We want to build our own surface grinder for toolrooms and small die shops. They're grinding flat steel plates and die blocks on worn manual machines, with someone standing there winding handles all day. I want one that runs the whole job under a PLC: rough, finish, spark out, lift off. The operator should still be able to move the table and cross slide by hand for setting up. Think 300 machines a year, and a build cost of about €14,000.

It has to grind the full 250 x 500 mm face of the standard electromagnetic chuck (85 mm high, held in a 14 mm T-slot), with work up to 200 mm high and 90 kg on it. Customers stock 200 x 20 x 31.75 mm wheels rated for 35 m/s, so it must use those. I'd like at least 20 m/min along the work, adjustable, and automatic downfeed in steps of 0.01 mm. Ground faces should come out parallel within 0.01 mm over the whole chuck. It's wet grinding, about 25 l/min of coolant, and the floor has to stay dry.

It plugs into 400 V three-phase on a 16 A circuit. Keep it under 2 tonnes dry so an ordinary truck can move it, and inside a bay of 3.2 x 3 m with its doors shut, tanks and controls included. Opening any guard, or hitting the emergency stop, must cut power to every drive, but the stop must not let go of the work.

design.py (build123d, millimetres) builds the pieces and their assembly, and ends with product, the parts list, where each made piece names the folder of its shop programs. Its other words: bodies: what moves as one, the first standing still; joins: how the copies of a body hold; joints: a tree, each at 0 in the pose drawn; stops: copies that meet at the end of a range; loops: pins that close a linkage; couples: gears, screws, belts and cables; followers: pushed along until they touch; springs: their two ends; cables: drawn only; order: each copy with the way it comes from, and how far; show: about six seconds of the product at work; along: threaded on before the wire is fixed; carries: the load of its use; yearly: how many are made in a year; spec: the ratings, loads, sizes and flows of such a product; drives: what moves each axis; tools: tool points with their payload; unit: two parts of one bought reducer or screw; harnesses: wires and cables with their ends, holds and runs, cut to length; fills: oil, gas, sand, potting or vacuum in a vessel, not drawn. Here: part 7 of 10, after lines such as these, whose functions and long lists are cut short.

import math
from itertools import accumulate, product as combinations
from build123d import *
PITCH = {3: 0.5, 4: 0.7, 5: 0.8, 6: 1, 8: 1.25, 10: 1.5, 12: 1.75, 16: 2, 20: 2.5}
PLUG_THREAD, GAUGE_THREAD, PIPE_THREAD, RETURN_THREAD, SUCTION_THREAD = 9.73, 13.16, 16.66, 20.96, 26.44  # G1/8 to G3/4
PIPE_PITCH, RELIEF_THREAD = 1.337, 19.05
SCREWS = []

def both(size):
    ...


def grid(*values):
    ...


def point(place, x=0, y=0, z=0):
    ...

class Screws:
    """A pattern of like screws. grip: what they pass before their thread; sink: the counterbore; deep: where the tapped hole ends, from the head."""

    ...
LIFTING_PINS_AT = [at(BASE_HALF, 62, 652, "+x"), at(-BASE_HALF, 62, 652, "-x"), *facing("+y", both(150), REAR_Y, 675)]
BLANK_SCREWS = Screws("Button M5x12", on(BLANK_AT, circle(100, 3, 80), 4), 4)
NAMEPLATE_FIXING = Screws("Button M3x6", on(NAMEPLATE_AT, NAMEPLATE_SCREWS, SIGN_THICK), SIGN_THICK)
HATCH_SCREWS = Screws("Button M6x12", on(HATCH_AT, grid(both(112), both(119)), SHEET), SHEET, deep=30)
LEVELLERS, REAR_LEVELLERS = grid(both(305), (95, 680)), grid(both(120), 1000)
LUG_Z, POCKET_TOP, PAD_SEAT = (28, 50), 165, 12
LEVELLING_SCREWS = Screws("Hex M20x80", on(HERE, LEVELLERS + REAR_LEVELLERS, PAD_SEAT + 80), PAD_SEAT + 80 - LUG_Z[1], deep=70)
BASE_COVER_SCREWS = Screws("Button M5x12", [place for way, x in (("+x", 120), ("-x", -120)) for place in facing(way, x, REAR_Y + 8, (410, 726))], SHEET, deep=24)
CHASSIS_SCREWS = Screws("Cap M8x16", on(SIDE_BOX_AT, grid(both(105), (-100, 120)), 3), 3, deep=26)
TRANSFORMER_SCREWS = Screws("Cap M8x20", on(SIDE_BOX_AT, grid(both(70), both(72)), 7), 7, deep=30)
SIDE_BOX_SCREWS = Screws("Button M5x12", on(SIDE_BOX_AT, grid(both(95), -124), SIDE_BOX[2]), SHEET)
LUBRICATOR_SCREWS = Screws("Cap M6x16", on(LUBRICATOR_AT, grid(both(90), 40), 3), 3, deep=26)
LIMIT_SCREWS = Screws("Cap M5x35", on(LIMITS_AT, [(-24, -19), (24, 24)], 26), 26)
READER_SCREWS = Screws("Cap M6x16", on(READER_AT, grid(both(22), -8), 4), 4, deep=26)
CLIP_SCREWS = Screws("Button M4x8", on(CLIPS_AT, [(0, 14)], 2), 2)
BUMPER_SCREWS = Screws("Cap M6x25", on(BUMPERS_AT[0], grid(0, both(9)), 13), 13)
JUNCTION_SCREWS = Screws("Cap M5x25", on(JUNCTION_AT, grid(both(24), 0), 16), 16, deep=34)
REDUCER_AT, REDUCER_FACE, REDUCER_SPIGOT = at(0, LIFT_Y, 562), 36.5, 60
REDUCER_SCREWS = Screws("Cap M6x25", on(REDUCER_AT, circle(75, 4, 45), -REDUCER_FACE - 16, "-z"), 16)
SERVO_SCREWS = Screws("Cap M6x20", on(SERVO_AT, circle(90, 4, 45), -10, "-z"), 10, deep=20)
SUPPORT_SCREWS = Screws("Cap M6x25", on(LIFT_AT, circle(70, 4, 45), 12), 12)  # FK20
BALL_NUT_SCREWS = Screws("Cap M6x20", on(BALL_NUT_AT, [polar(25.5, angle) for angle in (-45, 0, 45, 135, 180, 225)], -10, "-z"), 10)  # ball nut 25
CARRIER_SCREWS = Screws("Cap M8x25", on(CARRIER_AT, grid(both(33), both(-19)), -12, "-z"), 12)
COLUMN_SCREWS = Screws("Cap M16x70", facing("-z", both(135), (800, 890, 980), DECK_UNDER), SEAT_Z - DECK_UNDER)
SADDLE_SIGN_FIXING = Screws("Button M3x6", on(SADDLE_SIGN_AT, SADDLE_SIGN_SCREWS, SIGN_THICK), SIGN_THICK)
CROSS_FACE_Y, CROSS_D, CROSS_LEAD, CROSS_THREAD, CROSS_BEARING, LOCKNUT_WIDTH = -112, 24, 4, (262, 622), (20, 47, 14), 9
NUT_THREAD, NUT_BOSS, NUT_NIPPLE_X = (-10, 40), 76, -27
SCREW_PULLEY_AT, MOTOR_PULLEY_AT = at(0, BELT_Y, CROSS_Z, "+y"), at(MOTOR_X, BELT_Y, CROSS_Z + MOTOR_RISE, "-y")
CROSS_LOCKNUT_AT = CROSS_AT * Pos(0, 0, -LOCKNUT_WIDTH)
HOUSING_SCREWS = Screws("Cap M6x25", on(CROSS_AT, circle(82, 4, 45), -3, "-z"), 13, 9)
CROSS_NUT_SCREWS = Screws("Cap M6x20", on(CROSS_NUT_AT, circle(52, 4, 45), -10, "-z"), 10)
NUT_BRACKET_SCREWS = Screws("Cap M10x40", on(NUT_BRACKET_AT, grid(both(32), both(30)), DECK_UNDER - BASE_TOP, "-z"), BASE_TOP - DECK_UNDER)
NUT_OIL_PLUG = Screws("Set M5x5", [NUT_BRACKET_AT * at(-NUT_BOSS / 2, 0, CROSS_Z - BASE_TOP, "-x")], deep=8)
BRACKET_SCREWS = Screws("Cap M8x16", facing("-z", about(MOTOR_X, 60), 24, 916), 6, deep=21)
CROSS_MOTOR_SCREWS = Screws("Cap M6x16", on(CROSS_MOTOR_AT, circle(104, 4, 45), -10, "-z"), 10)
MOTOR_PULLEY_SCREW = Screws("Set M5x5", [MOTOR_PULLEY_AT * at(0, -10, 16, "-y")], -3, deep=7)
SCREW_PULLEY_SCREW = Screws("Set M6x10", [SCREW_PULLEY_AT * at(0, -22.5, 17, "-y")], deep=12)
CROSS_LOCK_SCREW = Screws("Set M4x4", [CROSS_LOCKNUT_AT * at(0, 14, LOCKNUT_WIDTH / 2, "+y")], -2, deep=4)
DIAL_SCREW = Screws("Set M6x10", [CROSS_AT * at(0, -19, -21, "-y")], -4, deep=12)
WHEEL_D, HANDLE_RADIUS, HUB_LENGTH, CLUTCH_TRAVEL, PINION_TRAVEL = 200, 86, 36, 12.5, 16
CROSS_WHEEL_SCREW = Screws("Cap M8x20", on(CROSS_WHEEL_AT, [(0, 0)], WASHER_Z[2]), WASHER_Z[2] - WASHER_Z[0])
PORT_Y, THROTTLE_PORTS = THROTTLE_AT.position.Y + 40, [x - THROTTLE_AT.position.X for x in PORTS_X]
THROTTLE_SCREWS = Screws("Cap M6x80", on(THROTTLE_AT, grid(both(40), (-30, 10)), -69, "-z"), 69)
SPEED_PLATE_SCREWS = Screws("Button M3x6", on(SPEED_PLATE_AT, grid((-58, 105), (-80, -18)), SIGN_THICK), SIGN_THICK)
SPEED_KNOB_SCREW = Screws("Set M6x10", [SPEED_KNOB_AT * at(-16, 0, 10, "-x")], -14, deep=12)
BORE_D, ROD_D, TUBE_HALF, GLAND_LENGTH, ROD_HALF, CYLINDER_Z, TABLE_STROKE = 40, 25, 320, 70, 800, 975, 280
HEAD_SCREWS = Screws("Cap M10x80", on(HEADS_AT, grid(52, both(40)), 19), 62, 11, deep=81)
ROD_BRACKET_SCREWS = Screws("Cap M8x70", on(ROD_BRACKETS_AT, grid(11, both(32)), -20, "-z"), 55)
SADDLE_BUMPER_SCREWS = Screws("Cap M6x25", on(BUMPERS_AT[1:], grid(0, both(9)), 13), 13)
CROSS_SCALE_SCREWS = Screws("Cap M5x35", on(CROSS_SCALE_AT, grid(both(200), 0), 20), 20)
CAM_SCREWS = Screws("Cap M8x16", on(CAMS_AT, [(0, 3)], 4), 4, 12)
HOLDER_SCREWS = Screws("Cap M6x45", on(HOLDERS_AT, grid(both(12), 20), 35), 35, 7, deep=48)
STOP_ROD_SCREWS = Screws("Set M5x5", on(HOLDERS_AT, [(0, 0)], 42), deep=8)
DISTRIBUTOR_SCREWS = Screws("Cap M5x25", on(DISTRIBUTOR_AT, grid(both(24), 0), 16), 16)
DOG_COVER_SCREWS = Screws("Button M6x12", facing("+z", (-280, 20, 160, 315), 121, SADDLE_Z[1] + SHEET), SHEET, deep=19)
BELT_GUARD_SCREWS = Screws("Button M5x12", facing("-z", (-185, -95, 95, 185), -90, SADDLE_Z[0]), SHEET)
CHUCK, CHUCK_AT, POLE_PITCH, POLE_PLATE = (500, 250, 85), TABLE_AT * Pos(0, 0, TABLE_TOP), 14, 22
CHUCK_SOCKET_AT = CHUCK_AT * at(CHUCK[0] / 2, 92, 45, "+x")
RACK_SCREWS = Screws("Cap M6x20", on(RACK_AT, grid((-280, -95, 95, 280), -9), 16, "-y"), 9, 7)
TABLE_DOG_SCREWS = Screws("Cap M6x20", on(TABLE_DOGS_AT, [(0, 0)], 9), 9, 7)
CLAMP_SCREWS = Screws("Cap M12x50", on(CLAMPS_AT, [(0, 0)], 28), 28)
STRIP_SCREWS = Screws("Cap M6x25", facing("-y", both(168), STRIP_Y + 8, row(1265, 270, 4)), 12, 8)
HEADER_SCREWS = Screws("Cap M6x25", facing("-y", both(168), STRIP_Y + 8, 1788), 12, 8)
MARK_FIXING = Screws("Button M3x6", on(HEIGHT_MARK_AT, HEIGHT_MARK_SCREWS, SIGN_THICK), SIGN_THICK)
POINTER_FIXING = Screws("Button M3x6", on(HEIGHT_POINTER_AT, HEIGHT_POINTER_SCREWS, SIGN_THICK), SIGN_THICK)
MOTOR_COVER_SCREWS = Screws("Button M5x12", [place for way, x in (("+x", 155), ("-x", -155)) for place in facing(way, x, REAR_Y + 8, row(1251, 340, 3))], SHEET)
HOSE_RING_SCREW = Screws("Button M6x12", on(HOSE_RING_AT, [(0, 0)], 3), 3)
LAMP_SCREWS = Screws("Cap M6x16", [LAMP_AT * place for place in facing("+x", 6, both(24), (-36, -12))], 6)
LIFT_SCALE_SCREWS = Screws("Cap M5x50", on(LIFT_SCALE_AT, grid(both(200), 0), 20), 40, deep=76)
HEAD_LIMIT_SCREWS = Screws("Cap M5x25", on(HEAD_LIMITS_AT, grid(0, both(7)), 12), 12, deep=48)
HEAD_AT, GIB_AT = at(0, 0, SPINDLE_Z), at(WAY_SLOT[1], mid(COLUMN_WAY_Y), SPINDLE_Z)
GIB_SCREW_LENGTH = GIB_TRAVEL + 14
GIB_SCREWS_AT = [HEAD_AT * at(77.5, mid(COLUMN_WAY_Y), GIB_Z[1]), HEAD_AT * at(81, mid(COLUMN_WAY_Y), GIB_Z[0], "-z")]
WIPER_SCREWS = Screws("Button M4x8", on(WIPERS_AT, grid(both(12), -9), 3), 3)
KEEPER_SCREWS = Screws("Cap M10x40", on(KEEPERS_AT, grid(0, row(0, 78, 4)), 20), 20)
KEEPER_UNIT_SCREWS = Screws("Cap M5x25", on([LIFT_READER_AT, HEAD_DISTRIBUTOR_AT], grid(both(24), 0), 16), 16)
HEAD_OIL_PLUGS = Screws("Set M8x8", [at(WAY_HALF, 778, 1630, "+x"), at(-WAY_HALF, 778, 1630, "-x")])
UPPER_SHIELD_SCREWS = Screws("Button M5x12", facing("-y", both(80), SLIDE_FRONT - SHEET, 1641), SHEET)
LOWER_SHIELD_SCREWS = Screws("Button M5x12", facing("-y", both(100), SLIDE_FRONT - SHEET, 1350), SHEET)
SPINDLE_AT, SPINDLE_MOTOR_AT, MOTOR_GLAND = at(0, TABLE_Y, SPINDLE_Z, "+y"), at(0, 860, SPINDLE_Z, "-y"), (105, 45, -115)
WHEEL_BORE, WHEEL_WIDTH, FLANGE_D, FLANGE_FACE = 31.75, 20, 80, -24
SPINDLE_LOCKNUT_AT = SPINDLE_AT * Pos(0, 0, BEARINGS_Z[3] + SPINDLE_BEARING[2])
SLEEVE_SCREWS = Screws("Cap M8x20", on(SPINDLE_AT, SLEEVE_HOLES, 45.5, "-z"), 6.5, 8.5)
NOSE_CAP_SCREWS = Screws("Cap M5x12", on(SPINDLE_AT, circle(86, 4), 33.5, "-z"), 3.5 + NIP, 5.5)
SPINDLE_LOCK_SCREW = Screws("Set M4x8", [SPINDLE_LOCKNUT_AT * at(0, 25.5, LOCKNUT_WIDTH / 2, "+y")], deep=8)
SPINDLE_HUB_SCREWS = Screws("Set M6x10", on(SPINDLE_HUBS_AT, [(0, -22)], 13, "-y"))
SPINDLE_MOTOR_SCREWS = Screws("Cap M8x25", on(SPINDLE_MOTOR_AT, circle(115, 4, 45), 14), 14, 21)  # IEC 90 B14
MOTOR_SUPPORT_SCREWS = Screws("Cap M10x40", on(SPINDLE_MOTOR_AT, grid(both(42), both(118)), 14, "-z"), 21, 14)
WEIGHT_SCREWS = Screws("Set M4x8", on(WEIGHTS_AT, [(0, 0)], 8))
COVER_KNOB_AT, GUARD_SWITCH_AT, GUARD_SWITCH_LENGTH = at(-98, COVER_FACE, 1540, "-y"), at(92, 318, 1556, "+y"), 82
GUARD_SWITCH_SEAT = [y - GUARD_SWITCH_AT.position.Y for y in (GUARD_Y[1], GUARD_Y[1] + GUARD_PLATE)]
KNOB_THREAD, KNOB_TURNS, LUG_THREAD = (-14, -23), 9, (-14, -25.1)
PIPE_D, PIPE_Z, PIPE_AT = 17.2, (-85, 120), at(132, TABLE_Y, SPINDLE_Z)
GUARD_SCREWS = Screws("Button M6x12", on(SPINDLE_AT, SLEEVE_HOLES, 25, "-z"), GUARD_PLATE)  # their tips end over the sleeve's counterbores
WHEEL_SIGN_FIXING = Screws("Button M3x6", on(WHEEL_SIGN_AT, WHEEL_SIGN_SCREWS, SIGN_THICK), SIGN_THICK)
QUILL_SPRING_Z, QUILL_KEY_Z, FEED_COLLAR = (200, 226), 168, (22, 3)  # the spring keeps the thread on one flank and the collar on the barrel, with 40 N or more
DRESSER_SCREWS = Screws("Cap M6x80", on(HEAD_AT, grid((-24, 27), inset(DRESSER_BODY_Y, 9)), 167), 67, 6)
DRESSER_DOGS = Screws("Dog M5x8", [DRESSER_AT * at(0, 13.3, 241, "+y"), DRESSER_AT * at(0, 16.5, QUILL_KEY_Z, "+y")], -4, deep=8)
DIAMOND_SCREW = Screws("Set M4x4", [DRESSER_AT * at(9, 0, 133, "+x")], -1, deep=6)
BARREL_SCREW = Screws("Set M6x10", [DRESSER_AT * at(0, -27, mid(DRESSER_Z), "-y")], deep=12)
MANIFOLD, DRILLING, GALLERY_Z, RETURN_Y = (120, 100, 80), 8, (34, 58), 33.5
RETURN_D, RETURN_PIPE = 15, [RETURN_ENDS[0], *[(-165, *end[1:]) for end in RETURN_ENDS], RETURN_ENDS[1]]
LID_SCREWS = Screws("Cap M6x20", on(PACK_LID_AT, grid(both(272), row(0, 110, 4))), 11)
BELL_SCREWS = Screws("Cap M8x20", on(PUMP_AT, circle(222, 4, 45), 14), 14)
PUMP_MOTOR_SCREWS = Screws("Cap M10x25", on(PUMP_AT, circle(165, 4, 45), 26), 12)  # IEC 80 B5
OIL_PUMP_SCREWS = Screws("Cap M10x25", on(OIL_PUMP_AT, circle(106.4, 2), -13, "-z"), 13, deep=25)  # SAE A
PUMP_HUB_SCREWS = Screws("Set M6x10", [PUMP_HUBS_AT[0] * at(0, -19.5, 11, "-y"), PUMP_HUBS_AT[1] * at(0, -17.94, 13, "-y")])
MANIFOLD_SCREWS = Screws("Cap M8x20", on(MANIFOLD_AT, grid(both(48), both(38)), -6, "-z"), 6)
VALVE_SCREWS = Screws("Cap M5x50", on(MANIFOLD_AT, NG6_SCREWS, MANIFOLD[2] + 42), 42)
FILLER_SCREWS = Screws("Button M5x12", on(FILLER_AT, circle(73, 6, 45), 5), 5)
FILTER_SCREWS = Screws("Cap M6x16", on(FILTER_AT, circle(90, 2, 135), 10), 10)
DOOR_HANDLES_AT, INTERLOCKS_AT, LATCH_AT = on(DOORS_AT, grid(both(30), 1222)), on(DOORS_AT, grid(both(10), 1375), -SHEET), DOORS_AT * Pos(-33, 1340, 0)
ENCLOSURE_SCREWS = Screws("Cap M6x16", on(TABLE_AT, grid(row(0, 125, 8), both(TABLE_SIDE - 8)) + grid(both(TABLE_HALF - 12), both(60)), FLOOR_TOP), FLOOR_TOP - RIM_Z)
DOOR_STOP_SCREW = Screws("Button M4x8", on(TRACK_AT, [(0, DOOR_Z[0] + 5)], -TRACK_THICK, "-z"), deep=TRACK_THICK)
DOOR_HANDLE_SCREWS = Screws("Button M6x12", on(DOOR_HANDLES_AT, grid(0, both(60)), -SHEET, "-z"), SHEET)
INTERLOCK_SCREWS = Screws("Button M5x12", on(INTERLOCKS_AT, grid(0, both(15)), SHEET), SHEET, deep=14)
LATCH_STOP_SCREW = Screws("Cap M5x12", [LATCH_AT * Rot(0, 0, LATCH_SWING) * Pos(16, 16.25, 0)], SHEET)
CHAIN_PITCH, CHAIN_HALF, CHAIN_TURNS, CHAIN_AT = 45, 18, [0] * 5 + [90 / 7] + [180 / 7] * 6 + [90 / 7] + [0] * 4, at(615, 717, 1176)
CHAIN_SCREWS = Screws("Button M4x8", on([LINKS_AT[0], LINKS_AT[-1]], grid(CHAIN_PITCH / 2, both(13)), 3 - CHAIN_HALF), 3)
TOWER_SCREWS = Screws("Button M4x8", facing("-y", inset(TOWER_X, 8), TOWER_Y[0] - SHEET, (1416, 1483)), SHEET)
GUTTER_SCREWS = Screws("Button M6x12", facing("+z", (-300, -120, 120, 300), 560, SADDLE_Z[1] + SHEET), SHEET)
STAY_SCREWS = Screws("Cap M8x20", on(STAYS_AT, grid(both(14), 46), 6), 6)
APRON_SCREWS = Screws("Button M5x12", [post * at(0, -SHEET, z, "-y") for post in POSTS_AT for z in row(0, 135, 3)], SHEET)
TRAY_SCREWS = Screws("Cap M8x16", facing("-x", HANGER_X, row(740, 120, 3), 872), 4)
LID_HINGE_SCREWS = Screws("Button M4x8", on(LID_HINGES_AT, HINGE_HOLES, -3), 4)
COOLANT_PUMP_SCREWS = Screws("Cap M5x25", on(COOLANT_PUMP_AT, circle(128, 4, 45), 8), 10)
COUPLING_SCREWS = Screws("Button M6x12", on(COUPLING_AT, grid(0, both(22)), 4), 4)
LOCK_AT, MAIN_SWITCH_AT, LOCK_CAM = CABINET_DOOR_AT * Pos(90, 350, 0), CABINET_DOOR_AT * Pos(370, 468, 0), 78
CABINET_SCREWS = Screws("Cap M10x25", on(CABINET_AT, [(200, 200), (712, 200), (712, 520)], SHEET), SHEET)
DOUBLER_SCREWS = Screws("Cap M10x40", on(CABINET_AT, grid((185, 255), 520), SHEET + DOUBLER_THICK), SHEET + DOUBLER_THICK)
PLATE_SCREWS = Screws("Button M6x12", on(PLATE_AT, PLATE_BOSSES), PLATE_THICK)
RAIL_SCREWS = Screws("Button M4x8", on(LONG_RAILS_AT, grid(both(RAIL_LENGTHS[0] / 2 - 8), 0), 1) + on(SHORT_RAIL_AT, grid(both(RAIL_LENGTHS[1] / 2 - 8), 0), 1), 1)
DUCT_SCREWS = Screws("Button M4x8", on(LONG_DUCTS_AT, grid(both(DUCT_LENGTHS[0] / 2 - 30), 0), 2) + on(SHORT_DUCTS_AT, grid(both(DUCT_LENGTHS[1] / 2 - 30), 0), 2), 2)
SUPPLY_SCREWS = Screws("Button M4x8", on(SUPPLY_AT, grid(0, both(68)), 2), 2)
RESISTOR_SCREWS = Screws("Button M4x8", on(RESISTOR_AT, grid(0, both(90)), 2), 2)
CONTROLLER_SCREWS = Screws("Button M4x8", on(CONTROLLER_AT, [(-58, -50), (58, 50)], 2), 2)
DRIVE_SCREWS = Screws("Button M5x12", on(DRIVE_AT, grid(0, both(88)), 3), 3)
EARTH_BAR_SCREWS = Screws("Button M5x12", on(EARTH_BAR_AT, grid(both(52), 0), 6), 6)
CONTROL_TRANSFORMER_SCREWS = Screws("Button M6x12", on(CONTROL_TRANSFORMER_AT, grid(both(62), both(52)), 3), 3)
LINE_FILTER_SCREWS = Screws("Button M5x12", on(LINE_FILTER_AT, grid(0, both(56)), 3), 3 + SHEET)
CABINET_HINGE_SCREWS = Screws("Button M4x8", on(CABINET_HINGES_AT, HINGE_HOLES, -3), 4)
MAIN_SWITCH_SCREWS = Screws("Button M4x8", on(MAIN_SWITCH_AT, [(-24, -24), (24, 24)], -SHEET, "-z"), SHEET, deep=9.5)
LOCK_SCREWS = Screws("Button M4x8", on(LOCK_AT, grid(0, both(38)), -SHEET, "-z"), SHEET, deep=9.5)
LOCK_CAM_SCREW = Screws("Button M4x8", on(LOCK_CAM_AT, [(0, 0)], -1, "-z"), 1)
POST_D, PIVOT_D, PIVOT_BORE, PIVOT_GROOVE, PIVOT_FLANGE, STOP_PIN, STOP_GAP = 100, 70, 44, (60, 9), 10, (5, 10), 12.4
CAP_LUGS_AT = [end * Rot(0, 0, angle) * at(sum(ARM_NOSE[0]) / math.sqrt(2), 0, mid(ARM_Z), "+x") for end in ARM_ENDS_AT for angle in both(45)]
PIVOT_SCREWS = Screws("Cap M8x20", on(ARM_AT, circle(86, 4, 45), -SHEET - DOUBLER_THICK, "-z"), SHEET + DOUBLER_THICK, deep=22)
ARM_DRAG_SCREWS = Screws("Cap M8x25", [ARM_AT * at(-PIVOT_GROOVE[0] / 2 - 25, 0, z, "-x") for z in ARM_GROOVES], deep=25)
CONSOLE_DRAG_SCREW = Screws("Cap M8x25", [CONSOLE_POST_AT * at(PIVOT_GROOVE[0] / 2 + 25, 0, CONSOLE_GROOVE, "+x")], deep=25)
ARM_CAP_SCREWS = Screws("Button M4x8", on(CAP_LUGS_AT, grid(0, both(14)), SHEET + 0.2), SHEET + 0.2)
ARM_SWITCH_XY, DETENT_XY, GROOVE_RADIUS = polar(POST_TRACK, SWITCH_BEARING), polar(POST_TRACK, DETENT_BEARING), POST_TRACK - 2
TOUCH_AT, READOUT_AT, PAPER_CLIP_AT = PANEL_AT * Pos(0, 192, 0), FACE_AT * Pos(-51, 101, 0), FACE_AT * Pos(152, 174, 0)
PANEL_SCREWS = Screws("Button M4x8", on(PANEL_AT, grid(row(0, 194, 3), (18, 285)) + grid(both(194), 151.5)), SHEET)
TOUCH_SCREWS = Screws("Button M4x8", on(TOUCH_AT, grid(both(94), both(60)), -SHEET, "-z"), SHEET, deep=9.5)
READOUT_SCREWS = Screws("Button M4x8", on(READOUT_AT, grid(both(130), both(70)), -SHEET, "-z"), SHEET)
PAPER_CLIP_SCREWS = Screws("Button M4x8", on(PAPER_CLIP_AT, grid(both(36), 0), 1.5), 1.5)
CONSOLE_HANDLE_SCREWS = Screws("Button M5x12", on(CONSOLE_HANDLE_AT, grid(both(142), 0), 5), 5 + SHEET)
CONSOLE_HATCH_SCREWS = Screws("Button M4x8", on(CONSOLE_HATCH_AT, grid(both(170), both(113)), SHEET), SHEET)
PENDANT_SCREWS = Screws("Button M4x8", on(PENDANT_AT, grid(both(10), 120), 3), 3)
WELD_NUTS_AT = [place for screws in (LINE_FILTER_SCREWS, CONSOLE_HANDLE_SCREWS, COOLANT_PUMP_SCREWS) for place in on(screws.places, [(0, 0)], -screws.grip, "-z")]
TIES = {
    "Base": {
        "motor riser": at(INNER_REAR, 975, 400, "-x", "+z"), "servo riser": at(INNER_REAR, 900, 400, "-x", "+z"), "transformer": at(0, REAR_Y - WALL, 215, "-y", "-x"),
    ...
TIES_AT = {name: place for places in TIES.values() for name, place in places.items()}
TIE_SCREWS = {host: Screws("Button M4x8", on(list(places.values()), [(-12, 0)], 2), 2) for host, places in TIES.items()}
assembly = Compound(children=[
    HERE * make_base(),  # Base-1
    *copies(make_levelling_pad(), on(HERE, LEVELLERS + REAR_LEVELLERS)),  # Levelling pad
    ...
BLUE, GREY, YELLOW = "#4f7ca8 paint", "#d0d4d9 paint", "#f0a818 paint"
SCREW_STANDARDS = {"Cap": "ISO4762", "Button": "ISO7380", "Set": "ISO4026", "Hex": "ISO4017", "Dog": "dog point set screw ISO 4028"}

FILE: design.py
COUNTS = {screws.name: sum(len(other.places) for other in SCREWS if other.name == screws.name) for screws in SCREWS}


def counted(entry):
    name, _, count = entry.partition(" x")
    COUNTS[name] = int(count or 1)
    return name


def made(material, finish, entries, **more):
    return {name: {"folder": name.lower().replace(" ", "_"), "material": material, "finish": finish, **more} for name in map(counted, entries.split(", "))}


def bought(entry, sold_as, *data, **more):
    return {counted(entry): {"bought": sold_as, **dict(zip(("material", "finish", "grams"), data)), **more}}


PIECES = {
    **made("PC", "clear", "Window x2"),
    **made("PTFE slideway liner", "#3f6f6a plastic", "Saddle liner x8, Table vee liner x2, Table flat liner"),
    **made("alloy steel 42CrMo4", "steel", "Spindle"),
    **made("aluminium 5052-H32", "aluminium", "Name plate, Saddle sign plate, Speed plate, Height mark, Height pointer, Wheel data plate"),
    **made("aluminium 5052-H32", "#dfe3ec paint", "Control panel"),
    **made("aluminium 6061-T6", "aluminium", "Cross dial"),
    **made("aluminium A356", "aluminium", "Bell housing"),
    **made("bronze CuSn12", "bronze", "Cross nut"),
    **made("cast iron GJL-300", BLUE, "Base, Column, Head"),
    **made("cast iron GJL-300", "cast iron", "Nut carrier, Nut bracket, Cylinder head x2, Piston, Keeper x2, Gib, Motor support"),
    **made("cast iron GJL-300", GREY, "Saddle, Cross housing, Table"),
    **made("foam", "black rubber", "Door gasket"),
    **made("galvanised steel DX51D", "zinc steel", "Mounting plate"),
    **made("mild steel S235", "blackened steel", "Levelling pad x6, Blanking disc, Rod holder x2, Rod bracket x2, Table dog x2, Door latch, Arm pivot"),
    **made("mild steel S235", YELLOW, "Bumper x3, Overtravel cam x2"),
    **made("mild steel S235", "zinc steel",
           "Motor bracket, Left cylinder pipe, Right cylinder pipe, Front feed pipe, Rear feed pipe, Short link pipe, Long link pipe, "
           "Pressure pipe, Return pipe, Lock cam"),
    **made("mild steel S235", BLUE,
           "Left column strip, Right column strip, Column header, Guard back, Guard band, Guard lug, Wheel cover, Extraction stub, Pipe clamp, "
           "Oil trough, Oil tank end x2, Oil baffle, Oil tank skid x2, Oil tank lid, Tray hanger, Grit pot, Grit pot floor, Tray spout, "
           "Lid handle, Arm post, Arm tube, Cap lug x4, Console post, Console pivot"),
    **made("mild steel S235", GREY, "Door track, Door guide x2, Tower foot, Chain bracket, Wall stay x2, Apron post x2"),
    **made("mild steel S235", "#e8552a paint", "Plate boss x4, Pivot doubler"),
    **made("rubber NBR", "black rubber", "Oil tank gasket, Floor gasket"),
    **made("rubber NBR", "#3c4048 rubber", "Apron"),
    **made("stainless steel 304", "steel", "Table spout x4"),
    **made("stainless steel 304", "chrome", "Coolant pipe"),
    **made("steel C45", "blackened steel",
           "Lifting pin x4, Speed knob, Stop rod, Cross dog x2, Rack, Chuck clamp x2, Gib screw x2, Nose cap, Tail cap, Wheel hub, "
           "Wheel flange, Balance weight x3, Wheel nut, Dresser body, Dresser lid, Manifold, Handwheel washer"),
    **made("steel C45", "steel", "Cross screw, Pinion shaft, Pinion, Spindle sleeve, Spindle spacer, Dresser slide, Dresser screw, Dresser quill"),
    **made("steel C45", "chrome", "Index ring, Speed lever, Piston rod, Dresser lever, Lever stem"),
    **made("steel C45", "zinc steel", "Dresser barrel, Dresser knob, Cover knob"),
    **made("steel DC01", BLUE,
           "Side hatch, Base cover, Servo hood, Side chassis, Side box, Motor cover, Duct cheek x2, Duct outer wall, Duct inner wall, "
           "Tray floor, Tray side x2, Coolant trough, Coolant tank end x2, Coolant baffle, Coolant lid, Pump deck, Cabinet frame, Arm cap, "
           "Arm nose, Console face, Console back, Console left side, Console right side, Console hatch"),
    **made("steel DC01", GREY,
           "Belt guard, Dog cover, Sensor box, Enclosure floor, Enclosure front, Enclosure rear, Enclosure end x2, Left door, Right door, "
           "Tower side x2, Tower wrap, Tower cover, Gutter, Gutter end x2, Left splash wall, Right splash wall"),
    **made("steel DC01", "#50545f paint", "Top cover plate x2, Bottom cover plate, Upper shield, Lower shield"),
    **made("steel DC01", BLUE, "Cabinet body, Cabinet door", inside="#e8552a paint"),
    **made("steel DC01", "#e8552a paint", "Cabinet lip"),
    **made("structural steel S355", "steel", "Cylinder tube"),
    **bought("Base plug", "snap-in hole plug 20", "PA6", "#24262c plastic", 3),
    **bought("Servo transformer", "three-phase transformer 400 V to 220 V, 1 kVA", "steel", "dark grey paint", 13000),
    **bought("Limit switch x2", "roller plunger limit switch 24 V", "zinc", "#a9b1c0 paint", 220),
    **bought("Limit plunger x2", "roller plunger limit switch 24 V", "steel", "steel", 15),
    **bought("Scale reader", "reading head for glass scale 5 V, on its bracket", "aluminium", "aluminium", 160),
    **bought("Lubricator", "timed way lubricator 2 l, 220 V 25 W", "aluminium", "#b9bcc4 paint", 2600),
    **bought("Oil reservoir", "timed way lubricator 2 l, 220 V 25 W", "PC", "#b09a30 clear", 400),
    **bought("Oil alarm", "timed way lubricator 2 l, 220 V 25 W", "ABS", "#24262c plastic", 12),
    **bought("Oil gauge", "timed way lubricator 2 l, 220 V 25 W", "steel", "black paint", 70),
    **bought("Oil timer", "timed way lubricator 2 l, 220 V 25 W", "PC", "#4f8fc0 plastic", 3),
    **bought("Oil outlet", "timed way lubricator 2 l, 220 V 25 W", "brass", "brass", 45),
    **bought("Cable clip x3", "P-clip 11", "PA6", "white plastic", 1),
    **bought("Reducer case", "worm reducer 040, 30:1, servo 80 input", "aluminium", "aluminium", 1500),
    **bought("Reducer output", "worm reducer 040, 30:1, servo 80 input", "steel", "steel", 650),
    **bought("Reducer worm", "worm reducer 040, 30:1, servo 80 input", "steel", "steel", 250),
    **bought("Servo motor case", "servo motor 80 with brake, 220 V 500 W, 3000 rpm", "aluminium", "black paint", 3500),
    **bought("Servo motor shaft", "servo motor 80 with brake, 220 V 500 W, 3000 rpm", "steel", "steel", 170),
    **bought("Screw support housing", "fixed bearing unit FK20 with locknut", "steel", "blackened steel", 950),
    **bought("Screw support core", "fixed bearing unit FK20 with locknut", "steel", "steel", 250),
    **bought("Ball screw", "ball screw 25 x 5 with preloaded flange nut", "steel", "steel", 2000),
    **bought("Ball nut", "ball screw 25 x 5 with preloaded flange nut", "steel", "steel", 400),
    **bought("Screw key", "parallel key DIN 6885 A 6x6x50", "steel", "steel", 14),
    **bought("Cross bearing inner x2", "angular contact ball bearing 7204", "steel", "steel", 35),
    **bought("Cross bearing outer x2", "angular contact ball bearing 7204", "steel", "steel", 75),
    **bought("Cross locknut", "locknut KMK4 with locking screw", "steel", "steel", 20),
    **bought("Cross handwheel", "dished clutch handwheel 200, steel hub bored 30", "bakelite", "#24262c plastic", 1000),
    **bought("Wheel handle x2", "revolving handle M10 x 90", "bakelite", "#24262c plastic", 110),
    **bought("Screw pulley", "timing pulley 5M, 54 teeth, bore 25", "aluminium", "aluminium", 330),
    **bought("Motor pulley", "timing pulley 5M, 15 teeth, bore 10", "aluminium", "aluminium", 35),
    **bought("Cross belt", "timing belt 435-5M-15", "rubber", "black rubber", 25),
    **bought("Cross motor case", "three-phase motor, frame 90 square, 400 V 90 W, 900 rpm", "aluminium", "dark grey paint", 3150),
    **bought("Cross motor shaft", "three-phase motor, frame 90 square, 400 V 90 W, 900 rpm", "steel", "steel", 50),
    **bought("Pinion bush x2", "sintered bronze bush 20 x 26 x 30", "bronze", "bronze", 45),
    **bought("Pinion pin", "spring pin ISO 8752 5 x 28", "spring steel", "blackened steel", 3),
    **bought("Clutch pin", "spring pin ISO 8752 5 x 40", "spring steel", "blackened steel", 4),
    **bought("Release spring", "compression spring 1.4 x 20.4 x 45", "spring steel", "steel", 4.3),
    **bought("Pinion spring", "compression spring 1.6 x 25 x 45", "spring steel", "steel", 7),
    **bought("Idler bearing x2", "shielded ball bearing 61903-2Z", "steel", "steel", 17),
    **bought("Table handwheel", "handwheel 200 with finger grips, steel hub, bore 16 with keyway", "bakelite", "#24262c plastic", 950),
    **bought("Throttle body", "twin rotary flow control valve G3/8, pressure-compensated, with checks and an unloading position", "cast iron", "cast iron", 5500),
    **bought("Throttle spool", "twin rotary flow control valve G3/8, pressure-compensated, with checks and an unloading position", "steel", "steel", 100),
    **bought("Proximity switch x3", "inductive proximity switch M12, 24 V", "brass", "nickel", 30),
    **bought("Sensor nut x5", "sensor nut M12x1", "brass", "nickel", 4),
    **bought("Park detent", "ball spring plunger M10 x 19, 65 to 110 N, with locking patch", "steel", "blackened steel", 8),
    **bought("Dog knob x2", "star knob 20, M6 x 18", "PA6", "#24262c plastic", 9),
    **bought("Cross scale", "glass scale 320, 0.005 mm", "aluminium", "aluminium", 450),
    **bought("Piston seal x2", "piston glide seal 40 x 32.5 x 4, PTFE on an NBR O-ring", "rubber NBR", "black rubber", 1.4),
    **bought("Piston bore seal x2", "O-ring 24.6 x 1.8 NBR", "rubber NBR", "black rubber", 0.3),
    **bought("Rod guide x2", "slit rod guide band 25 x 28 x 9.5, PTFE with bronze", "PTFE", "black rubber", 3, flexible=True),
    **bought("Rod seal x2", "rod U-cup seal 25 x 32 x 5.8, polyurethane, for mineral oil", "rubber PU", "black rubber", 1.1),
    **bought("Rod wiper x2", "rod wiper 25 x 33 x 5 NBR, in a steel case", "rubber NBR", "black rubber", 5),
    **bought("Tube seal x2", "O-ring 36.5 x 1.8 NBR", "rubber NBR", "black rubber", 0.4),
    **bought("Piston pin", "spring pin ISO 8752 6 x 36", "spring steel", "blackened steel", 5),
    **bought("Stud fitting x8", "cutting-ring stud fitting ISO 8434-1 L12, G3/8", "steel", "zinc steel", 70),
    **bought("Elbow union x2", "cutting-ring elbow ISO 8434-1 L12", "steel", "zinc steel", 120),
    **bought("Bulkhead union x2", "bulkhead union ISO 8434-1 L12", "steel", "zinc steel", 95),
    **bought("Bulkhead nut x2", "bulkhead locknut M18x1.5", "steel", "zinc steel", 12),
    **bought("Hose end x4", "swaged hose end DKOL 12 for hose DN10", "steel", "zinc steel", 90),
    **bought("Port plug x6", "taper plug DIN 906 R1/8", "steel", "zinc steel", 3),
    **bought("Oil junction", "way oil junction, inlet 6, two feeds and one metering unit for tube 4", "brass", "brass", 240),
    **bought("Saddle distributor", "way oil distributor with 7 metering units for tube 4", "brass", "brass", 380),
    **bought("Oil nipple x9", "compression fitting M6 for tube 4", "brass", "brass", 11),
    **bought("Oil elbow x4", "compression elbow M6 for tube 4", "brass", "brass", 17),
    **bought("Dog nut x2", "T-nut DIN 508 8 M6", "steel", "blackened steel", 10),
    **bought("Chuck", "fine-pole electromagnetic chuck 250 x 500, 110 V 130 W", "steel", "ground steel", 72000),
    **bought("Pole separators", "fine-pole electromagnetic chuck 250 x 500, 110 V 130 W", "brass", "brass", 4500),
    **bought("Chuck socket", "panel socket M12 power, 3 poles, M16x1.5, IP68", "brass", "nickel", 30),
    **bought("T nut x2", "T-nut DIN 508 14 M12", "steel", "blackened steel", 35),
    **bought("Hose ring", "hose ring 75", "steel", BLUE, 120),
    **bought("Lamp foot", "LED machine lamp 24 V 12 W on jointed arm", "aluminium", "#24262c plastic", 200),
    **bought("Lamp arm", "LED machine lamp 24 V 12 W on jointed arm", "steel", BLUE, 450),
    **bought("Lamp link", "LED machine lamp 24 V 12 W on jointed arm", "aluminium", "aluminium", 200),
    **bought("Lamp head", "LED machine lamp 24 V 12 W on jointed arm", "aluminium", "aluminium", 650),
    **bought("Way wiper x4", "steel-backed way wiper 44 x 15", "rubber NBR", "black rubber", 8),
    **bought("Head buffer", "buffer 30 x 40 with stud M8", "rubber PU", "black rubber", 45),
    **bought("Head distributor", "way oil distributor with 5 metering units for tube 4", "brass", "brass", 280),
    **bought("Lift reader", "reading head for glass scale 5 V", "aluminium", "aluminium", 90),
    **bought("Lift scale", "glass scale 320, 0.001 mm", "aluminium", "aluminium", 450),

    **bought("Scale spacer x2", "spacer 5.3 x 12 x 20", "steel", "zinc steel", 14),
    **bought("Head limit switch x2", "inductive proximity switch, block 30 x 26 x 12, 24 V", "PA6", "#24262c plastic", 20),
    **bought("Spindle bearing inner x4", "angular contact ball bearing 7207 P4", "steel", "steel", 95),
    **bought("Spindle bearing outer x4", "angular contact ball bearing 7207 P4", "steel", "steel", 190),
    **bought("Spindle locknut", "locknut KMK7 with locking screw", "steel", "steel", 55),
    **bought("Grinding wheel", "grinding wheel 200 x 20 x 31.75, white alumina 46 K, with blotters", "ceramic", "#dcdcdc paint", 1350),
    **bought("Spindle key", "parallel key DIN 6885 8x7x25", "steel", "steel", 10),
    **bought("Spindle coupling hub x2", "jaw coupling hub 24, bore 24 keyed", "aluminium", "aluminium", 170),
    **bought("Spindle spider", "coupling spider 24, 98 Shore A", "TPU", "#c0384a plastic", 25),
    **bought("Spindle motor case", "three-phase motor IEC 90L B14, 400 V 2.2 kW, 2850 rpm", "aluminium", BLUE, 19700),
    **bought("Spindle motor shaft", "three-phase motor IEC 90L B14, 400 V 2.2 kW, 2850 rpm", "steel", "steel", 320),
    **bought("Guard switch", "magnetic safety switch M18, two reed contacts 24 V 1 A", "brass", "nickel", 110),
    **bought("Guard magnet", "coded magnet 18 x 7 for safety switch", "PA6", "#24262c plastic", 6),
    **bought("Guard switch nut", "sensor nut M18x1", "brass", "nickel", 8),
    **bought("Cam washer", "large washer ISO 7093 M4", "steel", "zinc steel", 1),
    **bought("Hinge fork x2", "weld-on hinge leaf 12 x 50 with two knuckles", "mild steel", BLUE, 28),
    **bought("Hinge pin x2", "spring pin ISO 8752 6 x 50", "spring steel", "blackened steel", 7),
    **bought("Hinge socket x2", "weld-on hinge knuckle 12 x 21.5", "mild steel", BLUE, 15),
    **bought("Pipe knob", "star knob 34, M8 x 20", "PA6", "#24262c plastic", 22),
    **bought("Coolant valve", "ball valve G3/8", "brass", "brass", 130),
    **bought("Valve lever", "ball valve G3/8", "steel", "#2f4f78 plastic", 25),
    **bought("Hose fitting", "swaged hose end G3/8", "steel", "zinc steel", 120),
    **bought("Nozzle", "segmented coolant hose G3/8 with round nozzle 8, 145 long", "acetal (POM)", "#70747c plastic", 40),
    **bought("Oil cup", "oil cup M6", "brass", "brass", 12),
    **bought("Diamond", "single-point diamond dresser, shank 10", "steel", "steel", 24),
    **bought("Quill spring", "compression spring 1.6 x 18 x 75", "spring steel", "steel", 9),
    **bought("Lever pivot", "shoulder screw ISO 7379 10 x 12, M8", "steel", "blackened steel", 18),
    **bought("Ball knob", "ball knob DIN 319 35, M10", "bakelite", "#24262c plastic", 30),
    **bought("Lid nut x8", "flange weld nut M6", "mild steel", BLUE, 3),
    **bought("Pump motor case", "three-phase motor IEC 80 B5, 400 V 0.75 kW, 1400 rpm", "aluminium", BLUE, 11300),
    **bought("Pump motor shaft", "three-phase motor IEC 80 B5, 400 V 0.75 kW, 1400 rpm", "steel", "steel", 180),
    **bought("Motor coupling hub", "jaw coupling hub 19, bore 19 keyed", "aluminium", "aluminium", 70),
    **bought("Pump coupling hub", "jaw coupling hub 19, bore 15.88 keyed", "aluminium", "aluminium", 75),
    **bought("Pump spider", "coupling spider 19, 92 Shore A", "TPU", "#c0384a plastic", 12),
    **bought("Oil pump case", "variable vane pump SAE A, 14 cm3, pressure-compensated, set to 20 bar", "cast iron", "cast iron", 4500),
    **bought("Oil pump shaft", "variable vane pump SAE A, 14 cm3, pressure-compensated, set to 20 bar", "steel", "steel", 110),
    **bought("Strainer", "suction strainer G3/4 with pipe", "steel", "zinc steel", 300),
    **bought("Directional valve", "solenoid valve NG6 4/3, soft shift, 24 V 30 W", "cast iron", "dark grey paint", 2000),
    **bought("Relief valve", "relief cartridge 08, 25 bar", "steel", "zinc steel", 180),
    **bought("Pressure gauge", "pressure gauge 40 bar G1/4", "steel", "chrome", 150),
    **bought("Hose adaptor x2", "stud adaptor ISO 8434-1 L12, G3/8", "steel", "zinc steel", 45),
    **bought("Return fitting x2", "cutting-ring stud fitting ISO 8434-1 L15, G1/2", "steel", "zinc steel", 115),
    **bought("Return filter", "tank-top return filter G1/2, 25 micron, 40 l/min, with bypass", "steel", "zinc steel", 700),
    **bought("Filler", "filler breather with basket, six holes on 73", "steel", "chrome", 220),
    **bought("Eye bolt x2", "eye bolt DIN 580 M10", "steel", "zinc steel", 110),
    **bought("Tank socket x3", "weld socket G3/8 x 15", "mild steel", BLUE, 28),
    **bought("Drain plug x2", "screw plug DIN 910 G3/8 with sealing ring", "steel", "zinc steel", 40),
    **bought("Sight glass", "oil sight glass G3/8 with sealing ring", "aluminium", "aluminium", 12),
    **bought("Door handle x2", "bow handle 120, M6", "PA6-GF30", "#24262c plastic", 80),
    **bought("Latch stud x2", "shoulder screw ISO 7379 6 x 10, M5", "steel", "blackened steel", 6),
    **bought("Interlock magnet", "coded magnet for safety switch", "PA6", "#24262c plastic", 30),
    **bought("Interlock switch", "magnetic safety switch, two reed contacts 24 V 1 A", "PA6", "#24262c plastic", 35),
    **bought("Chain link x18", "energy chain link 30 x 38, pitch 45", "PA6-GF30", "#35354a plastic", 35),
    **bought("Chain pin x34", "pivot stud for energy chain 30", "PA6", "#e0b020 plastic", 1),
    **bought("Drain hose clip", "worm-drive hose clip 32 to 50", "steel", "zinc steel", 14),
    **bought("Chest handle x2", "weld-on chest handle 100", "mild steel", BLUE, 160),
    **bought("Coolant pump", "immersion coolant pump 400 V 180 W, two stages, 25 l/min at 1 bar", "cast iron", BLUE, 6000),
    **bought("Hose coupling", "hose coupling 16 with wall foot", "brass", "brass", 190),
    **bought("Hose clip x3", "worm-drive hose clip 16 to 27", "steel", "zinc steel", 10),
    **bought("Hinge leaf x4", "screw-on hinge 40 x 40", "zinc", "black paint", 28),
    **bought("Hinge flap x4", "screw-on hinge 40 x 40", "zinc", "black paint", 26),
    **bought("Document pocket", "document pocket A4, self-adhesive", "PS", "#f07830 plastic", 220),
    **bought("Lock plate", "flush cabinet lock", "zinc", "chrome", 110),
    **bought("Lock handle", "flush cabinet lock", "zinc", "chrome", 50),
    **bought("Main switch plate", "door handle for isolator", "PA6", "#e8c85a plastic", 45),
    **bought("Main switch knob", "door handle for isolator", "PA6", "#c0384a plastic", 35),
    **bought("Cable gland x15", "conduit gland M20", "PA6", "#24262c plastic", 12),
    **bought("Gland nut x9", "gland locknut M20", "PA6", "#24262c plastic", 3),
    **bought("Long rail x2", "DIN rail 35 x 7.5, 626 long", "steel", "zinc steel", 210),
    **bought("Short rail", "DIN rail 35 x 7.5, 344 long", "steel", "zinc steel", 115),
    **bought("Long duct x3", "slotted wiring duct 25 x 60, 796 long", "PVC", "#928ea0 plastic", 200),
    **bought("Long duct lid x3", "duct lid 25, 796 long", "PVC", "#928ea0 plastic", 60),
    **bought("Short duct x2", "slotted wiring duct 25 x 60, 327 long", "PVC", "#928ea0 plastic", 85),
    **bought("Short duct lid x2", "duct lid 25, 327 long", "PVC", "#928ea0 plastic", 25),
    **bought("PLC", "PLC 24 V, 18 inputs, 12 outputs, with a plug-in board of 4 more inputs", "PC", "#55555f plastic", 450),
    **bought("Common terminals", "terminal strip, 4 ways 2.5 mm2", "PA6", "#7c9460 plastic", 40),
    **bought("Isolator", "isolator 400 V 25 A with door shaft and coupling", "PA6", "#24262c plastic", 190),
    **bought("Isolator shaft", "isolator 400 V 25 A with door shaft and coupling", "steel", "zinc steel", 70),
    **bought("Relay x10", "relay 24 V on socket", "PC", "#b4aab0 plastic", 70),
    **bought("Motor breaker x4", "motor circuit breaker 400 V", "PA6", "#6c7080 plastic", 280),
    **bought("Solid state relay x2", "solid-state relay 400 V 3 A", "PA6", "#dcdce4 plastic", 120),
    **bought("Miniature breaker x5", "miniature circuit breaker 2 A", "PA6", "#dcdce4 plastic", 110),
    **bought("Contactor x9", "contactor 400 V 9 A with a mirror break contact, coil 24 V", "PA6", "#8e9bb4 plastic", 300),
    **bought("Timer", "timing relay 24 V", "PC", "#928ea0 plastic", 150),
    **bought("Terminal row", "terminal strip, 60 ways 2.5 mm2", "PA6", "#6a6470 plastic", 450),
    **bought("Auxiliary contact x6", "front auxiliary contact block, 24 V 6 A", "PA6", "#d8dae0 plastic", 20),
    **bought("Power supply", "power supply 24 V 100 W", "aluminium", "aluminium", 400),
    **bought("Servo drive", "servo drive 220 V 750 W", "PC", "#3c3c46 plastic", 1500),
    **bought("Brake resistor", "braking resistor 200 W", "aluminium", "aluminium", 450),
    **bought("Control transformer", "control transformer 400 V to 220, 130 and 24 V, 500 VA", "steel", "black paint", 7000),
    **bought("Chuck controller", "chuck rectifier and demagnetiser 110 V 2 A", "steel", "#9a9088 paint", 700),
    **bought("Earth bar", "earth bar, 16 ways", "brass", "#c9b9b4 paint", 170),
    **bought("Line filter", "mains filter 400 V 10 A", "PA6", "#3c3c46 plastic", 1400),
    **bought("Earth stud x6", "weld-on earth stud M5 with nut", "steel", "brass", 4.5),
    **bought("Stop pin x4", "spring pin ISO 8752 5 x 10", "spring steel", "blackened steel", 1),
    **bought("Touch panel", "touch panel 7 inch, 24 V 6 W", "PC", "#4c5262 plastic", 650),
    **bought("Touch screen", "touch panel 7 inch, 24 V 6 W", "glass", "#a9cfc4 plastic", 60),
    **bought("Readout", "two-axis digital readout 220 V 15 W", "ABS", "#35436c plastic", 1100),
    **bought("Readout screen", "two-axis digital readout 220 V 15 W", "glass", "#1088cc plastic", 60),
    **bought("Readout keys", "two-axis digital readout 220 V 15 W", "PC", "#c5d0e2 plastic", 30),
    **bought("Button body x8", "lit push button 22, 24 V", "zinc", "chrome", 40),
    **bought("Button cap x8", "lit push button 22, 24 V", "PC", "#1fa3a8 plastic", 3),
    **bought("Selector body x5", "selector switch 22, 24 V", "zinc", "chrome", 40),
    **bought("Selector knob x5", "selector switch 22, 24 V", "PA6", "#24262c plastic", 6),
    **bought("Stop button body", "emergency stop button 22, two break contacts", "zinc", "#d8b050 plastic", 50),
    **bought("Stop mushroom", "emergency stop button 22, two break contacts", "PC", "#c0384a plastic", 14),
    **bought("Chuck potentiometer", "potentiometer unit 22, 10 k", "PA6", "#24262c plastic", 30),
    **bought("Buzzer", "flashing buzzer 22, 24 V", "PC", "#c0384a plastic", 25),
    **bought("Panel plug", "blanking plug 22", "PA6", "#928ea0 plastic", 6),
    **bought("Panel nut x17", "ring nut M22x1", "PA6", "#24262c plastic", 2),
    **bought("Paper clip", "board clip 100", "steel", "chrome", 35),
    **bought("Console handle", "tubular handle 300", "aluminium", "#454a55 plastic", 260),
    **bought("Pendant", "electronic handwheel 24 V, 100 pulses, on its hook", "ABS", "#2e323e plastic", 380),
    **bought("Pendant dial", "electronic handwheel 24 V, 100 pulses, on its hook", "aluminium", "aluminium", 90),
    **bought("Weld nut x8", "flange weld nut M5", "mild steel", BLUE, 2),
    **bought("Tie mount x29", "screw-on cable tie mount 24 x 14", "PA6", "white plastic", 1.6),
    **bought("Tie bridge x5", "weld-on cable tie bridge 12 x 10", "steel", "brass", 4.5),
    **bought("Oil grommet x2", "grommet 6 x 12", "rubber", "black rubber", 3),
    **bought("Cable grommet", "grommet 11 x 20", "rubber", "black rubber", 1.6),
    **bought("Levelling nut x6", "ISO4035 M20"),
    **bought("Pinion washer", "heavy washer DIN 7349 M10", "steel", "zinc steel", 13),
    **bought("Dome nut", "DIN1587 M10"),
    **bought("Rod nut x2", "ISO4032 M16"),
    **bought("Dowel x3", "ISO2338 8x60"),
    **bought("Eye nut x2", "ISO4032 M10"),
    **bought("Latch nut x3", "ISO4032 M5"),
    **{screws.name: {"bought": f"{SCREW_STANDARDS[screws.kind]} M{screws.d}x{screws.length}"} for screws in SCREWS},
}


def thread(male, d, start, end, pitch=None):
    """Its ends are levels on the piece's z axis, or points."""
    pitch = pitch or {**PITCH, PLUG_THREAD: 0.907, RETURN_THREAD: 1.814, SUCTION_THREAD: 1.814, RELIEF_THREAD: 1.588}.get(d, PIPE_PITCH)
    return {"male": male, "d": d, "pitch": pitch, **{key: list(value) if isinstance(value, (list, tuple)) else [0, 0, value] for key, value in (("from", start), ("to", end))}}


def male(*sizes):
    return thread(True, *sizes)


def female(*sizes):
    return thread(False, *sizes)


def left_hand(entry):
    return {**entry, "left": True}


def tapped(place, screws, count=None):
    return [female(screws.d, *[point(place.inverse() * screw, z=-z) for z in (screws.grip, screws.deep)]) for screw in screws.places[:count]]


THREADS = {
    "Lifting pin": [male(20, -5, -30)],
    "Limit switch": [female(20, (side * 32, -3, 16), (side * 22, -3, 16), 1.5) for side in both(1)],
    "Reducer case": tapped(REDUCER_AT, REDUCER_SCREWS) + tapped(REDUCER_AT, SERVO_SCREWS),
    "Cross screw": [male(20, -10, -1, 1), male(CROSS_D, *CROSS_THREAD, CROSS_LEAD)],
    "Cross nut": [female(CROSS_D, *NUT_THREAD, CROSS_LEAD)],
    "Cross locknut": [female(20, 0, LOCKNUT_WIDTH, 1), *tapped(CROSS_LOCKNUT_AT, CROSS_LOCK_SCREW)],
    **dict.fromkeys(("Cross handwheel", "Table handwheel"), [female(10, *grid(0, -HANDLE_RADIUS, (36, 53)))]),
    "Wheel handle": [male(10, 0, -14)],
    "Screw pulley": tapped(SCREW_PULLEY_AT, SCREW_PULLEY_SCREW),
    "Motor pulley": tapped(MOTOR_PULLEY_AT, MOTOR_PULLEY_SCREW),
    "Pinion shaft": [male(10, -64, -55.1)],
    "Throttle body": [female(PIPE_THREAD, *grid(x, (40, 26), -50)) for x in THROTTLE_PORTS],
    "Speed knob": [female(8, (10, 0, 19), (26, 0, 19))],
    "Speed lever": [male(8, 14, 28)],
    "Proximity switch": [male(12, 0, 45, 1)],
    "Sensor nut": [female(12, 0, 4, 1)],
    "Park detent": [male(10, -17, 2)],
    "Arm pivot": [female(d, *grid(*spot, (0, PIVOT_FLANGE)), pitch) for d, spot, pitch in ((12, ARM_SWITCH_XY, 1), (10, DETENT_XY, PITCH[10]))],
    "Dog knob": [male(6, 0, 18)],
    "Piston rod": [male(16, side * (ROD_HALF + 18), side * (ROD_HALF + 42)) for side in both(1)],
    **dict.fromkeys(("Stud fitting", "Drain plug", "Sight glass"), [male(PIPE_THREAD, 0, -12)]),
    "Return fitting": [male(RETURN_THREAD, 0, -12)],
    "Return filter": [female(RETURN_THREAD, *grid((38, 22), 0, GALLERY_Z[0]))],
    "Bulkhead union": [male(18, 0, 38, 1.5)],
    "Bulkhead nut": [female(18, 0, 6, 1.5)],
    "Hose adaptor": [male(PIPE_THREAD, 0, -12), male(18, 8, 20, 1.5)],
    "Hose end": [female(18, 0, 10, 1.5)],
    "Port plug": [male(PLUG_THREAD, 0, -7)],
    **dict.fromkeys(("Oil nipple", "Oil elbow", "Oil cup"), [male(6, 0, -6)]),
    "Dog nut": [female(6, -11, -1)],
    "T nut": [female(12, -22.5, -6.5)],
    "Chuck": [female(16, *[point(CHUCK_AT.inverse() * CHUCK_SOCKET_AT, z=z) for z in (0, -14)], 1.5)],
    "Chuck socket": [male(16, 0, -9, 1.5)],
    "Gib screw": [male(8, -2.5, -GIB_SCREW_LENGTH)],
    "Head": [female(8, *[point(HEAD_AT.inverse() * screw, z=z) for z in (-4, -24)]) for screw in GIB_SCREWS_AT],
    "Base": [female(20, point(pin), point(pin, z=-36)) for pin in LIFTING_PINS_AT] + [female(20, *grid(x, y, LUG_Z)) for x, y in LEVELLERS + REAR_LEVELLERS],
    "Head buffer": [male(8, 0, -14)],
    "Spindle": [left_hand(male(16, -40, -24, 1.5)), male(35, 378, 387, 1.5)],
    "Spindle sleeve": [female(76, 385, 395, 1.5)],
    "Spindle locknut": [female(35, 0, LOCKNUT_WIDTH, 1.5), *tapped(SPINDLE_LOCKNUT_AT, SPINDLE_LOCK_SCREW)],
    "Tail cap": [male(76, 387, 392, 1.5)],
    "Wheel hub": [left_hand(male(30, -28, -12, 1.5))],
    "Wheel flange": [left_hand(female(30, FLANGE_FACE, -12, 1.5))],
    "Wheel nut": [left_hand(female(16, 0, 10, 1.5))],
    "Spindle coupling hub": [female(6, *grid(0, (-27, -12), 13))],
    "Motor coupling hub": [female(6, *grid(0, (-20, -9.5), 11))],
    "Pump coupling hub": [female(6, *grid(0, (-20, -7.94), 13))],
    "Spindle motor case": [*tapped(SPINDLE_MOTOR_AT, SPINDLE_MOTOR_SCREWS), female(20, *grid(MOTOR_GLAND[0], (45, 35), MOTOR_GLAND[2]), 1.5)],
    "Guard back": [female(18, *[point(HEAD_AT.inverse() * GUARD_SWITCH_AT, z=z) for z in GUARD_SWITCH_SEAT], 1)],
    "Guard lug": [female(8, *LUG_THREAD)],
    "Cover knob": [male(8, *KNOB_THREAD)],
    "Guard switch": [male(18, 0, GUARD_SWITCH_LENGTH, 1)],
    "Guard switch nut": [female(18, 0, 4, 1)],
    "Pipe knob": [male(8, 0, 20)],
    "Coolant pipe": [male(PIPE_THREAD, z, z + side * 10) for side, z in zip(both(1), PIPE_Z)],
    "Coolant valve": [female(PIPE_THREAD, 0, 11), female(PIPE_THREAD, 39, 50)],
    "Hose fitting": [male(PIPE_THREAD, 0, -10)],
    "Nozzle": [female(PIPE_THREAD, 0, -11)],
    "Dresser screw": [male(10, 160, 222.5, 1)],
    "Dresser quill": [female(10, 157, QUILL_SPRING_Z[0], 1)],
    "Dresser lever": [female(8, *grid(0, (76, 64), 6))],
    "Lever pivot": [male(8, 0, -13)],
    "Lever stem": [male(8, -2.5, -10), male(10, 33, 51)],
    "Ball knob": [female(10, -16, 0)],
    "Dog screw M5x8": [male(5, 0, -6)],
    "Tank socket": [female(PIPE_THREAD, 0, 15)],
    "Oil pump case": [female(SUCTION_THREAD, -125, -108), female(PIPE_THREAD, *grid((-42, -28), 0, -70))],
    "Strainer": [male(SUCTION_THREAD, 0, 14)],
    "Relief valve": [male(RELIEF_THREAD, 0, -10)],
    "Pressure gauge": [male(GAUGE_THREAD, 0, -12)],
    "Eye bolt": [male(10, 0, -17)],
    "Lid nut": [female(6, 0, 5)],
    "Weld nut": [female(5, 0, 4)],
    "Door handle": tapped(DOOR_HANDLES_AT[0], DOOR_HANDLE_SCREWS, 2),
    "Latch stud": [male(5, 0, -9.5)],
    **dict.fromkeys(("Interlock magnet", "Interlock switch"), tapped(INTERLOCKS_AT[0], INTERLOCK_SCREWS, 2)),
    "Lock plate": tapped(LOCK_AT, LOCK_SCREWS),
    "Lock handle": tapped(LOCK_AT, LOCK_CAM_SCREW),
    "Main switch plate": tapped(MAIN_SWITCH_AT, MAIN_SWITCH_SCREWS),
    "Cable gland": [male(20, 0, -9, 1.5)],
    "Gland nut": [female(20, 0, 6, 1.5)],
    "Touch panel": tapped(TOUCH_AT, TOUCH_SCREWS),
    "Readout": tapped(READOUT_AT, READOUT_SCREWS),
    **dict.fromkeys(("Button body", "Selector body", "Stop button body", "Chuck potentiometer", "Buzzer", "Panel plug"), [male(22, 0, -14, 1)]),
    "Panel nut": [female(22, 0, 6, 1)],
}

def named(*items):
    """The copies of screw patterns, and of lists such as "Keeper, Oil nipple-5/6"."""
    names = []
    for item in items:
        for entry in item.names if isinstance(item, Screws) else item.split(", "):
            name, _, numbers = entry.partition("-")
            names += [f"{name}-{k}" for k in (numbers.split("/") if numbers else range(1, COUNTS[name] + 1))]
    return names


def some(name, numbers):
    return f"{name}-{'/'.join(map(str, numbers))}"


def mounts(host):
    return some("Tie mount", [list(TIES_AT).index(name) + 1 for name in TIES[host]])


def link_and_pins(k):
    return f"Chain link-{k + 1}, Chain pin-{2 * k - 1}/{2 * k}"


MOVING_LINKS = range(1, len(CHAIN_TURNS))
BODIES = {
    "frame": named("Base"),
    "saddle": named(
        "Saddle, Saddle liner, Saddle sign plate, Oil elbow, Saddle distributor, Oil nipple-2/3/4, Bulkhead union, Bulkhead nut, Elbow union, Throttle body, Speed plate, Hose end-1/2",
        "Stud fitting-1/2/3/4/5/6, Front feed pipe, Rear feed pipe, Short link pipe, Long link pipe, Right cylinder pipe, Left cylinder pipe, Cylinder tube, Cylinder head, Rod guide",
        "Rod seal, Rod wiper, Tube seal, Port plug-1/2, Motor bracket, Cross motor case, Cross housing, Cross bearing outer, Index ring, Cross belt, Belt guard, Pinion bush, Pinion spring, Bumper-2/3",
        "Cross scale, Overtravel cam, Stop rod, Cross dog, Dog knob, Rod holder, Dog cover, Proximity switch-1/2, Sensor nut-1/2/3/4, Sensor box, Gutter, Gutter end, Left splash wall",
        "Right splash wall, Wall stay, Chain bracket, Chain link-1, Apron post, Apron, Tray floor, Tray side, Tray hanger, Grit pot, Grit pot floor, Tray spout, Drain hose clip",
        mounts("Saddle"), mounts("Chain bracket"), TIE_SCREWS["Saddle"], TIE_SCREWS["Chain bracket"], *CHAIN_SCREWS.names[:2], SADDLE_SIGN_FIXING, HOUSING_SCREWS, BRACKET_SCREWS,
        CROSS_MOTOR_SCREWS, THROTTLE_SCREWS, SPEED_PLATE_SCREWS, HEAD_SCREWS, SADDLE_BUMPER_SCREWS, CROSS_SCALE_SCREWS, CAM_SCREWS, HOLDER_SCREWS, STOP_ROD_SCREWS, DISTRIBUTOR_SCREWS,
        DOG_COVER_SCREWS, BELT_GUARD_SCREWS, GUTTER_SCREWS, STAY_SCREWS, APRON_SCREWS, TRAY_SCREWS),
    "table": named(
        "Table, Table vee liner, Table flat liner, Rack, Table spout, Dog nut, Table dog, Piston rod, Piston, Piston bore seal, Piston pin, Piston seal, Rod bracket, Rod nut",
        "Chuck, Pole separators, Chuck socket, T nut, Chuck clamp, Floor gasket, Enclosure front, Enclosure floor, Enclosure rear, Enclosure end, Door track, Door guide",
        "Tower wrap, Tower side, Tower foot, Tower cover, Tie bridge-1/2/3", link_and_pins(len(CHAIN_TURNS)), *CHAIN_SCREWS.names[2:],
        RACK_SCREWS, TABLE_DOG_SCREWS, ROD_BRACKET_SCREWS, CLAMP_SCREWS, ENCLOSURE_SCREWS, DOOR_STOP_SCREW, TOWER_SCREWS),
    "head": named(
        "Head, Head buffer, Way wiper, Gib, Keeper, Gib screw, Lift reader, Head distributor, Oil nipple-5/6/7/8/9, Nut carrier, Ball nut, Upper shield, Lower shield, Height pointer",
        "Spindle bearing outer, Spindle sleeve, Tail cap, Nose cap, Spindle motor case, Motor support, Dresser body, Dresser lid, Oil cup, Lever pivot, Guard back, Guard band, Guard lug",
        "Duct cheek, Duct outer wall, Duct inner wall, Extraction stub, Pipe clamp, Pipe knob, Hinge fork, Hinge pin, Guard switch, Guard switch nut, Cable gland-15",
        BALL_NUT_SCREWS, CARRIER_SCREWS, POINTER_FIXING, WIPER_SCREWS, KEEPER_SCREWS, KEEPER_UNIT_SCREWS, HEAD_OIL_PLUGS, UPPER_SHIELD_SCREWS, LOWER_SHIELD_SCREWS, SLEEVE_SCREWS,
        NOSE_CAP_SCREWS, SPINDLE_MOTOR_SCREWS, MOTOR_SUPPORT_SCREWS, GUARD_SCREWS, DRESSER_SCREWS),
    "spindle": named(
        "Spindle, Spindle bearing inner, Spindle spacer, Spindle locknut, Spindle key, Spindle coupling hub, Spindle spider, Spindle motor shaft",
        "Wheel hub, Grinding wheel, Wheel flange, Balance weight, Wheel nut", SPINDLE_LOCK_SCREW, SPINDLE_HUB_SCREWS, WEIGHT_SCREWS),
    "cross screw": named(
        "Cross screw, Cross bearing inner, Cross locknut, Screw pulley, Cross dial, Clutch pin, Release spring, Handwheel washer", SCREW_PULLEY_SCREW, CROSS_LOCK_SCREW, DIAL_SCREW, CROSS_WHEEL_SCREW),
    "cross handwheel": named("Cross handwheel, Wheel handle-1, Idler bearing"),
    "cross rotor": named("Cross motor shaft, Motor pulley", MOTOR_PULLEY_SCREW),
    "lift screw": named("Ball screw, Screw support core, Screw key, Reducer output"),
    "servo rotor": named("Servo motor shaft, Reducer worm"),
    "oil pump": named("Pump motor shaft, Motor coupling hub, Pump spider, Pump coupling hub, Oil pump shaft", PUMP_HUB_SCREWS),
    "table handwheel": named("Pinion shaft, Pinion, Pinion pin, Table handwheel, Wheel handle-2, Pinion washer, Dome nut"),
    "speed lever": named("Throttle spool, Speed knob, Speed lever", SPEED_KNOB_SCREW),
    "left door": named("Left door, Window-1, Interlock magnet, Door handle-1, Latch stud-1, Latch nut-1/3", LATCH_STOP_SCREW, *DOOR_HANDLE_SCREWS.names[:2], *INTERLOCK_SCREWS.names[:2]),
